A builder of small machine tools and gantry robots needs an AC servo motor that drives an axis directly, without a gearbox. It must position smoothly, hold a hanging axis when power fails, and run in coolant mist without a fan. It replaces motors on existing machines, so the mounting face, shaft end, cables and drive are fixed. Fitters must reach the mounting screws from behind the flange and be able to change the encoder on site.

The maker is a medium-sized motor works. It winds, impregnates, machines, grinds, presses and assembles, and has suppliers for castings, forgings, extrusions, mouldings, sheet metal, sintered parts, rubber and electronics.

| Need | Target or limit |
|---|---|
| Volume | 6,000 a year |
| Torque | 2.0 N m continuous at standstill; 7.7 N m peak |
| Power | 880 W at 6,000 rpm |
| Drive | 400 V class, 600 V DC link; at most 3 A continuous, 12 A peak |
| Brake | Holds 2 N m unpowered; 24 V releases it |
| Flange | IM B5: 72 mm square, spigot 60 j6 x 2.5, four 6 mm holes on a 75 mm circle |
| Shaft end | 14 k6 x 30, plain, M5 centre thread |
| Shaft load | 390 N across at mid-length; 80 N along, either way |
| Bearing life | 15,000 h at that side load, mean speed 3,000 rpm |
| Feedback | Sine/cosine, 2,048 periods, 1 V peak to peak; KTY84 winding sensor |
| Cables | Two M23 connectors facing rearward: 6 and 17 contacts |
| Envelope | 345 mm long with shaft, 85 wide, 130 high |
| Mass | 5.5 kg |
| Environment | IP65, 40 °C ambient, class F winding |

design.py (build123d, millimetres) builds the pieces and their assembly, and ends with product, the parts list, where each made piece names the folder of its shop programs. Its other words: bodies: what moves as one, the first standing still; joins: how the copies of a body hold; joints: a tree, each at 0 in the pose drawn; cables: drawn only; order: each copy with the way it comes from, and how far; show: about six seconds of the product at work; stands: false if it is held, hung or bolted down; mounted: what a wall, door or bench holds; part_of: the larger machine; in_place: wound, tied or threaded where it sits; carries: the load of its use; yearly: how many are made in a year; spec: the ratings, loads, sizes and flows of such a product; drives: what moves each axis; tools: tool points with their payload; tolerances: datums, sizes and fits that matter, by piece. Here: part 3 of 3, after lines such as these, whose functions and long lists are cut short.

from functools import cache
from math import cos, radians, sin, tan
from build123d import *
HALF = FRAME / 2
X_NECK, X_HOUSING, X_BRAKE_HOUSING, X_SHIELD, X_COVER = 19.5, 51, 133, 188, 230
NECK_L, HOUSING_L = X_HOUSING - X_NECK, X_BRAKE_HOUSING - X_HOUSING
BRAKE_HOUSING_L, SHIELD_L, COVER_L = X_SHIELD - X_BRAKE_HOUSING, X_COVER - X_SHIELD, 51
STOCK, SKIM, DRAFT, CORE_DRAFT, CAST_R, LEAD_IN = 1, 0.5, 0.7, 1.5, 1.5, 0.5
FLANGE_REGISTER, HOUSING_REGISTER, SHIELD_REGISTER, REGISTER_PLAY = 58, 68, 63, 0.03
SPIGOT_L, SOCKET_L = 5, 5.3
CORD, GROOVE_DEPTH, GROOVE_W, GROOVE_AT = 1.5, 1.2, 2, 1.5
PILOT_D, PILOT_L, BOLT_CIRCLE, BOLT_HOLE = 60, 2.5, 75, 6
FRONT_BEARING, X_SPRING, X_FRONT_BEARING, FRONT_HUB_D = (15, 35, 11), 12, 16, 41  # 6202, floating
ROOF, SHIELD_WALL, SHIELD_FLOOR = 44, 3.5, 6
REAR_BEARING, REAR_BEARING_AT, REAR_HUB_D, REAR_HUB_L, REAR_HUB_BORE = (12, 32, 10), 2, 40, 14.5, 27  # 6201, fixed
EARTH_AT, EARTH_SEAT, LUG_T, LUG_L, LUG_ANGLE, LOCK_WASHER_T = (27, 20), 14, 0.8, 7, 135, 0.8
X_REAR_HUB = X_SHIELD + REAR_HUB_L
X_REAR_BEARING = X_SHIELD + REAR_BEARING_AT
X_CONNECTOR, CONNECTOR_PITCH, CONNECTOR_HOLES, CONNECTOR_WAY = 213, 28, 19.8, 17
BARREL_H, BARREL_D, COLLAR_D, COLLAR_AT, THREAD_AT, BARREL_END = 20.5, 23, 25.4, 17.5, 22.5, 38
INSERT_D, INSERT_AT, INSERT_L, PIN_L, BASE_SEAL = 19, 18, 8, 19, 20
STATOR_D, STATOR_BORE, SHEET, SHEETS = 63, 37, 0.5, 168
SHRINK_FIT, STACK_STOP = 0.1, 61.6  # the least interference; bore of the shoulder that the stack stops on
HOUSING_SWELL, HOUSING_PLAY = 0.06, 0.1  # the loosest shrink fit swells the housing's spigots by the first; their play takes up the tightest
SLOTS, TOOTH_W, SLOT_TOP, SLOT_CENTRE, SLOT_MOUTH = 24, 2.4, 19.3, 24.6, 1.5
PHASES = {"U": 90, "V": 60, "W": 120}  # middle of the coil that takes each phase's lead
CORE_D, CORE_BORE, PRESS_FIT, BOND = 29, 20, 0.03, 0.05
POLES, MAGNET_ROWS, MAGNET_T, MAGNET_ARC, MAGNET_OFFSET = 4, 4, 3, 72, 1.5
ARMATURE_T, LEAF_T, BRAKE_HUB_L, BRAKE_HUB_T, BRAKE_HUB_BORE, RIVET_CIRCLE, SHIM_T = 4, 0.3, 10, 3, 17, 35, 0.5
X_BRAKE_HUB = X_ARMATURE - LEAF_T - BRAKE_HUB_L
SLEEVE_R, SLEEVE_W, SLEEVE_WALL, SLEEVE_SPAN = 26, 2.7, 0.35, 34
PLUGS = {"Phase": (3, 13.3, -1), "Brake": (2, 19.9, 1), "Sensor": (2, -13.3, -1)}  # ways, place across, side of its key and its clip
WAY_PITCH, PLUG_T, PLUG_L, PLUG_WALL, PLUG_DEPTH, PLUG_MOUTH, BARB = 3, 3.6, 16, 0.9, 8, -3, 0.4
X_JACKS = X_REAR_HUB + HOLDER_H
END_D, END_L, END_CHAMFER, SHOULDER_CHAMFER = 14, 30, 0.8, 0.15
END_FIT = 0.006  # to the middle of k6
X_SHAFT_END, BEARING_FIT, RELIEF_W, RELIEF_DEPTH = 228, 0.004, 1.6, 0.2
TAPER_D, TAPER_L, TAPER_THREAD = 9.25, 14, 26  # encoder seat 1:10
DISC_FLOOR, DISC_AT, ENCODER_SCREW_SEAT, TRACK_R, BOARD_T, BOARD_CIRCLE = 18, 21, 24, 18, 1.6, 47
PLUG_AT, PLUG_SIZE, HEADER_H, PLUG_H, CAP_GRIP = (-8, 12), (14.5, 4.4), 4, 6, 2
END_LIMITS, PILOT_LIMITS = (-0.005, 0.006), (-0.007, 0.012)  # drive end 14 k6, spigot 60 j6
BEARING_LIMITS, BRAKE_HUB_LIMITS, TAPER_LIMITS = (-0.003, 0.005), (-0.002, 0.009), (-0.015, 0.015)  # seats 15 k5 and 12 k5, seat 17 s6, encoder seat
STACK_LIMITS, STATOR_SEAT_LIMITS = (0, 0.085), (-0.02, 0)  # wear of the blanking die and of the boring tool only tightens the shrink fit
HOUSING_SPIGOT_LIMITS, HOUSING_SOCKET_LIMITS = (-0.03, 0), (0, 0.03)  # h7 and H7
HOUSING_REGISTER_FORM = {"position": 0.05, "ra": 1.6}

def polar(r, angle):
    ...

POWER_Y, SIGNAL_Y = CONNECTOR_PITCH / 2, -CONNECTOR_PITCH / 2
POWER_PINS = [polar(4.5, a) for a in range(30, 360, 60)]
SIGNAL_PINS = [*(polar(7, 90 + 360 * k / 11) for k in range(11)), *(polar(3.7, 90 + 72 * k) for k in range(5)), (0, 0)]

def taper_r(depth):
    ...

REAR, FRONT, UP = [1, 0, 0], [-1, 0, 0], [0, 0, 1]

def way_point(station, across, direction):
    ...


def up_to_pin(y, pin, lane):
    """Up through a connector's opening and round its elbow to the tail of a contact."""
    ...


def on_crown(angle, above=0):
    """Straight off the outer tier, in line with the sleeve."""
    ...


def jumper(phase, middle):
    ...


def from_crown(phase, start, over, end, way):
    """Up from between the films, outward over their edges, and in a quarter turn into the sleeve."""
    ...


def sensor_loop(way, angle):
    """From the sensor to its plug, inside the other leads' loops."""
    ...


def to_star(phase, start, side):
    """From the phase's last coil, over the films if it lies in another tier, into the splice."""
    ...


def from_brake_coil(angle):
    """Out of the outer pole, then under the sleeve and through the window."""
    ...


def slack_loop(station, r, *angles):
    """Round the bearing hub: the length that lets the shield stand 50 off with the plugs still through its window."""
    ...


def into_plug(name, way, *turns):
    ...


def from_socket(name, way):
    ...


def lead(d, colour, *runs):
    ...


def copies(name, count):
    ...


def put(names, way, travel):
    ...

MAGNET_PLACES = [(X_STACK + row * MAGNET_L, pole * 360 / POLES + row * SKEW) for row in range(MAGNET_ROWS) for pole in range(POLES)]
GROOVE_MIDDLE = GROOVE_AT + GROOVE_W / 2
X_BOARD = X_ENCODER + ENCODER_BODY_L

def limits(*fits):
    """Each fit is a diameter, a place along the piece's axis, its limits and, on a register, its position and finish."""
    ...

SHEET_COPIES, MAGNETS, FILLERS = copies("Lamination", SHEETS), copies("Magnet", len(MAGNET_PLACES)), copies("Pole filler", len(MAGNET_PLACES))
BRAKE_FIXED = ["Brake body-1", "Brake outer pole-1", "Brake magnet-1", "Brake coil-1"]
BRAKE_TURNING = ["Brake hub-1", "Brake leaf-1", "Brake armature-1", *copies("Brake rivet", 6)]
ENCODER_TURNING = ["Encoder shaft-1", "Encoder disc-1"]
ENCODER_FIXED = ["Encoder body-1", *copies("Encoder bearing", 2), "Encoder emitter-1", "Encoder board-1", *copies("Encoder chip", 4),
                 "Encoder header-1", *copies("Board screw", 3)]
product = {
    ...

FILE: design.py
    "tolerances": {
        "Shaft": limits((END_D + END_FIT, -END_L / 2, END_LIMITS),
                        (FRONT_BEARING[0] + BEARING_FIT, X_FRONT_BEARING + FRONT_BEARING[2] / 2, BEARING_LIMITS),
                        (BRAKE_HUB_BORE + PRESS_FIT, X_BRAKE_HUB + BRAKE_HUB_L / 2, BRAKE_HUB_LIMITS),
                        (REAR_BEARING[0] + BEARING_FIT, X_REAR_BEARING + REAR_BEARING[2] / 2, BEARING_LIMITS),
                        (2 * taper_r((LEAD_IN + TAPER_L) / 2), X_SHAFT_END - (LEAD_IN + TAPER_L) / 2, TAPER_LIMITS)),
        "Flange shield": limits((PILOT_D, (LEAD_IN - PILOT_L) / 2, PILOT_LIMITS)),
        "Neck housing": limits((HOUSING_REGISTER, NECK_L - GROOVE_MIDDLE, HOUSING_SOCKET_LIMITS, HOUSING_REGISTER_FORM)),
        "Stator housing": limits((STATOR_D, HOUSING_L / 2, STATOR_SEAT_LIMITS),
                                 *[(HOUSING_REGISTER - HOUSING_SWELL - HOUSING_PLAY, z, HOUSING_SPIGOT_LIMITS, HOUSING_REGISTER_FORM)
                                   for land in (GROOVE_AT / 2, SPIGOT_L - 2 * LEAD_IN) for z in (-land, HOUSING_L + land)]),
        "Brake housing": {"datums": [[0, HALF - 1, 0], [0, SHIELD_REGISTER / 2, BRAKE_HOUSING_L - GROOVE_MIDDLE]],
                          **limits((HOUSING_REGISTER, GROOVE_MIDDLE, HOUSING_SOCKET_LIMITS, HOUSING_REGISTER_FORM))},
        "Lamination": limits((STATOR_D + SHRINK_FIT, SHEET / 2, STACK_LIMITS)),
    },
    "joints": [{"name": "shaft", "type": "hinge", "on": "stator", "moves": "rotor", "at": [0, 0, HALF], "axis": REAR}],
    # Hot, 0.77 N m/A: 2.0 N m at 2.6 A, 7.7 N m at 10.5 A. Rated is the standstill torque; at 6000 rpm 1.4 N m is left
    "drives": [{"joint": "shaft", "by": ["Coil U-1", "Magnet-1"], "rated": 2.0, "peak": 7.7, "speed": 36000, "brake": True}],
    "tools": [{"on": "Shaft-1", "at": [-END_L / 2, 0, HALF], "payload_kg": 40}],
    "carries": [{"on": ["Shaft-1"], "newtons": 390}],
    # The inverter, its brake output and the stop circuit stand in the cabinet. Each connector comes with its pigtails crimped on.
    # Motor: three phases from a 600 V DC link, 2.6 A, 10.5 A peak; U, V and W in 0.75 mm2 over the phase plug to the power connector, earth from its lug.
    # Sleeved jumpers put the four coils of a phase in series, neighbours in opposite sense; U starts in the opposite sense to V and W.
    # The last coil of each phase ends in the star splice.
    # Brake: 24 V DC, 0.35 A, from the brake output; a red and a blue lead over the brake plug to the power connector.
    # Encoder: 5 V DC, 0.13 A, from the encoder input; supply, sense and tracks A, B, R, C, D in one 14-core harness from its plug to the signal connector.
    # Temperature sensor: 2 mA from the encoder input; two leads over the sensor plug to the signal connector.
    "cables": [
        lead(1.8, "black", on_crown(85.5), slack_loop(X_REAR_HUB + 0.3, SLEEVE_R, 113, 170, 220), into_plug("Phase", 1, (24, 290))),
        lead(1.8, "brown", from_crown("V", 36, 45, 81, 1), slack_loop(X_REAR_HUB + 2.3, SLEEVE_R, 112, 170, 215), into_plug("Phase", 2, (24, 290))),
        lead(1.8, "grey", from_crown("W", 161, 151, 99, -1), slack_loop(X_REAR_HUB - 1.7, SLEEVE_R, 118, 170, 225), into_plug("Phase", 0, (24, 290))),
        lead(1.8, "black", from_socket("Phase", 1), up_to_pin(POWER_Y, POWER_PINS[2], (-3.5, -3.5))),
        lead(1.8, "brown", from_socket("Phase", 2), up_to_pin(POWER_Y, POWER_PINS[3], (1, -3.5))),
        lead(1.8, "grey", from_socket("Phase", 0), up_to_pin(POWER_Y, POWER_PINS[1], (-5.5, 0))),
        *[lead(0.9, "#a8542a", jumper(phase, turn - 90 * k - 45)) for phase, turn in PHASES.items() for k in range(POLES - 1)],
        *[lead(0.9, "#a8542a", to_star(*run)) for run in (("U", 177, 1), ("V", 144, 0), ("W", 178, -1))],
        lead(1.2, "red", from_brake_coil(88), slack_loop(X_JACKS + 1.3, SLEEVE_R + 0.5, 125, 165), slack_loop(X_JACKS + 2, 29, 215), into_plug("Brake", 1, (28, 285))),
        lead(1.2, "blue", from_brake_coil(92), slack_loop(X_JACKS - 0.2, SLEEVE_R + 0.5, 125, 165), slack_loop(X_JACKS, 29, 215), into_plug("Brake", 0, (28, 285))),
        lead(1.2, "red", from_socket("Brake", 1), up_to_pin(POWER_Y, POWER_PINS[5], (1, 3.5))),
        lead(1.2, "blue", from_socket("Brake", 0), up_to_pin(POWER_Y, POWER_PINS[0], (-3.5, 3.5))),
        lead(1.8, "#9acd32", [way_point(station, tuple(Vector(EARTH_AT) + polar(LUG_L, LUG_ANGLE)), REAR) for station in (X_SHIELD + EARTH_SEAT + 4, X_CONNECTOR - 2)],
             up_to_pin(POWER_Y, POWER_PINS[4], (3.5, 0))),
        lead(0.9, "white", sensor_loop(0, 95.5)),
        lead(0.9, "yellow", sensor_loop(1, 93)),
        lead(0.9, "white", from_socket("Sensor", 0), up_to_pin(SIGNAL_Y, SIGNAL_PINS[0], (-6.5, 1))),
        lead(0.9, "yellow", from_socket("Sensor", 1), up_to_pin(SIGNAL_Y, SIGNAL_PINS[1], (-6, -2))),
        # The harness ends at the middle of the insert; its cores fan out to their contacts there
        lead(4.5, "dark grey", [way_point(X_BOARD + BOARD_T + HEADER_H + PLUG_H / 2, (PLUG_AT[0], PLUG_AT[1] + PLUG_SIZE[1] / 2), UP),
                                way_point(X_BOARD - 9, (SIGNAL_Y + 1, 33), FRONT), way_point(X_CONNECTOR + 14, (SIGNAL_Y, 33), FRONT),
                                way_point(X_CONNECTOR - 1.5, (SIGNAL_Y, ROOF + 4.5), UP), way_point(X_CONNECTOR + INSERT_AT - 2, (SIGNAL_Y, ROOF + BARREL_H), REAR)]),
    ],

    "order": [
        {"group": "wound stator", "steps": [
            {"put": ["Lamination-1"]},
            *[put(name, REAR, 5) for name in SHEET_COPIES[1:]],
            put(copies("Slot liner", SLOTS), REAR, 90),
            put(copies("Slot wedge", SLOTS), REAR, 95),  # the inserting tool pushes them in with the coils
            *[{"put": copies(f"Coil {phase}", POLES), "in_place": "wound"} for phase in PHASES],  # wound on a former and drawn in
            *[put(f"{name}-{k}", way, 20) for name in ("Inner separator", "Outer separator", "Insulating band") for k, way in ((1, FRONT), (2, REAR))],
            put(["Temperature sensor-1", "Star splice-1"], REAR, 15),
            {"put": copies("Lacing", 2), "in_place": "tied"},
        ]},
        {"group": "rotor", "steps": [
            {"put": ["Shaft-1"]},
            put("Balancing ring-1", REAR, 190),
            put("Rotor core-1", REAR, 190),
            *[put(name, [0, *polar(1, a)], 15) for name, (x, a) in zip(MAGNETS, MAGNET_PLACES)],
            *[put(name, [0, *polar(1, a + 45)], 15) for name, (x, a) in zip(FILLERS, MAGNET_PLACES)],
            put("Balancing ring-2", REAR, 100),
            {"put": ["Rotor wrap-1"], "in_place": "wound"},
            put(["Front bearing inner-1", "Front bearing outer-1"], FRONT, 60),
            # The shim is picked from two measurements: shoulder to shoulder on the shaft, and hub to pilot on the closed brake.
            put("Brake shim-1", REAR, 85),
            put(BRAKE_TURNING, REAR, 85),
            put(BRAKE_FIXED, REAR, 70),  # its magnet holds it on the armature
            put(["Rear bearing inner-1", "Rear bearing outer-1"], REAR, 45),  # pressed on by its inner ring, the shaft standing on its drive end
            put("Bearing shim-1", REAR, 35),
            put("Shaft circlip-1", REAR, 35),
            {"group": "rear shield", "steps": [{"put": ["Rear shield-1"]}, put("Rear O-ring-1", FRONT, 10)]},
            put("@rear shield", REAR, 50),  # it slides over the outer ring
            put(copies("Brake screw", 3), REAR, 50),
            # The brake's gap now lies open: with 24 V on the coil and the shaft pushed rearward, a feeler gauge checks it all round.
        ]},
        {"group": "encoder", "steps": [
            {"put": ENCODER_FIXED + ENCODER_TURNING},
            put("Encoder coupling-1", FRONT, 20),
            put(copies("Coupling screw", 2), FRONT, 25),
        ]},
        {"put": ["Stator housing-1"]},
        put("@wound stator", REAR, 110),  # on a mandrel that clocks it by a slot mouth
        put("Lead guard-1", REAR, 30),
        put("Lead sleeve-1", REAR, 20),  # the leads' plugs are crimped on behind it
        put("Housing O-ring-1", FRONT, 20),
        put("Housing O-ring-2", REAR, 20),
        put("Neck housing-1", FRONT, 25),
        put("Brake housing-1", REAR, 25),
        put(copies("Tie washer", 4), REAR, 35),
        put(copies("Tie screw", 4), REAR, 155),
        {"group": "flange", "steps": [
            {"put": ["Flange shield-1"]},
            put("Shaft seal-1", REAR, 25),
            put("Wave spring-1", REAR, 20),
            put("Shield O-ring-1", REAR, 10),
        ]},
        put("@flange", FRONT, 15),
        put(copies("Flange screw", 4), FRONT, 35),
        put("@rotor", REAR, 225),  # in a guide; the stator's plugs go through the window, and their leads are drawn after them as the shield goes home
        put(copies("Shield washer", 4), REAR, 45),
        put(copies("Shield screw", 4), REAR, 60),
        put("Plug holder-1", REAR, 35),
        put(copies("Holder screw", 2), REAR, 40),
        put(copies("Connector O-ring", 2), UP, 10),
        # Each connector's pigtails go down through its opening, one socket or lug after the other.
        put(["Power connector-1", "Power insert-1", *copies("Power contact", len(POWER_PINS))], UP, 20),
        put(["Signal connector-1", "Signal insert-1", *copies("Signal contact", len(SIGNAL_PINS))], UP, 40),
        put(copies("Connector screw", 8), UP, 45),
        put("Earth lug-1", REAR, 35),
        put("Lock washer-1", REAR, 35),
        put("Earth screw-1", REAR, 40),
        *[put(f"{name} socket-1", REAR, 25) for name in PLUGS],
        *[{"put": [f"{name} plug-1"], "path": [[0, 0, -PLUG_DEPTH - 0.5], [25, 0, 0]]} for name in PLUGS],
        put("@encoder", REAR, 25),
        put("Encoder screw-1", REAR, 75),
        put(["Coupling screw-3", "Coupling screw-4"], REAR, 50),
        put("Encoder plug-1", REAR, 15),
        put("Encoder cap-1", REAR, 20),
        put("Cover gasket-1", REAR, 50),
        put("Encoder cover-1", REAR, 50),
        put(copies("Cover washer", 4), REAR, 50),
        put(copies("Cover screw", 4), REAR, 60),
        put("Rating plate-1", [0, -1, 0], 10),
        put(copies("Plate rivet", 2), [0, -1, 0], 10),
        put("Heat label-1", [0, -1, 0], 10),
        put(["Heat label-2", "Round label-1"], UP, 10),
        put("Dust cap-1", REAR, 25),
        put("Dust cap-2", REAR, 25),
    ],
    "show": [
        {"move": {"shaft": 90}, "seconds": 0.8},
        {"move": {"shaft": 180}, "seconds": 0.8},
        {"move": {"shaft": 1260}, "seconds": 2.6, "steady": True},
        {"move": {"shaft": 0}, "seconds": 1.8},
    ],
    "stands": False,
    "mounted": ["Flange shield-1"],
    "part_of": "robot or machine-tool axis",
    "spec": {"grams": 4800, "size": [311, 72, 115], "volts": 400, "watts": 880, "ip": 65, "mates": [["Flange shield-1", "PCD 75"], ["Shaft-1", "M5"]],
             "loads": [{"joint": "shaft", "newton_metres": 7.7}, {"on": "Shaft-1", "newtons": 80, "way": FRONT, "at": [-END_L, 0, HALF]}]},
}
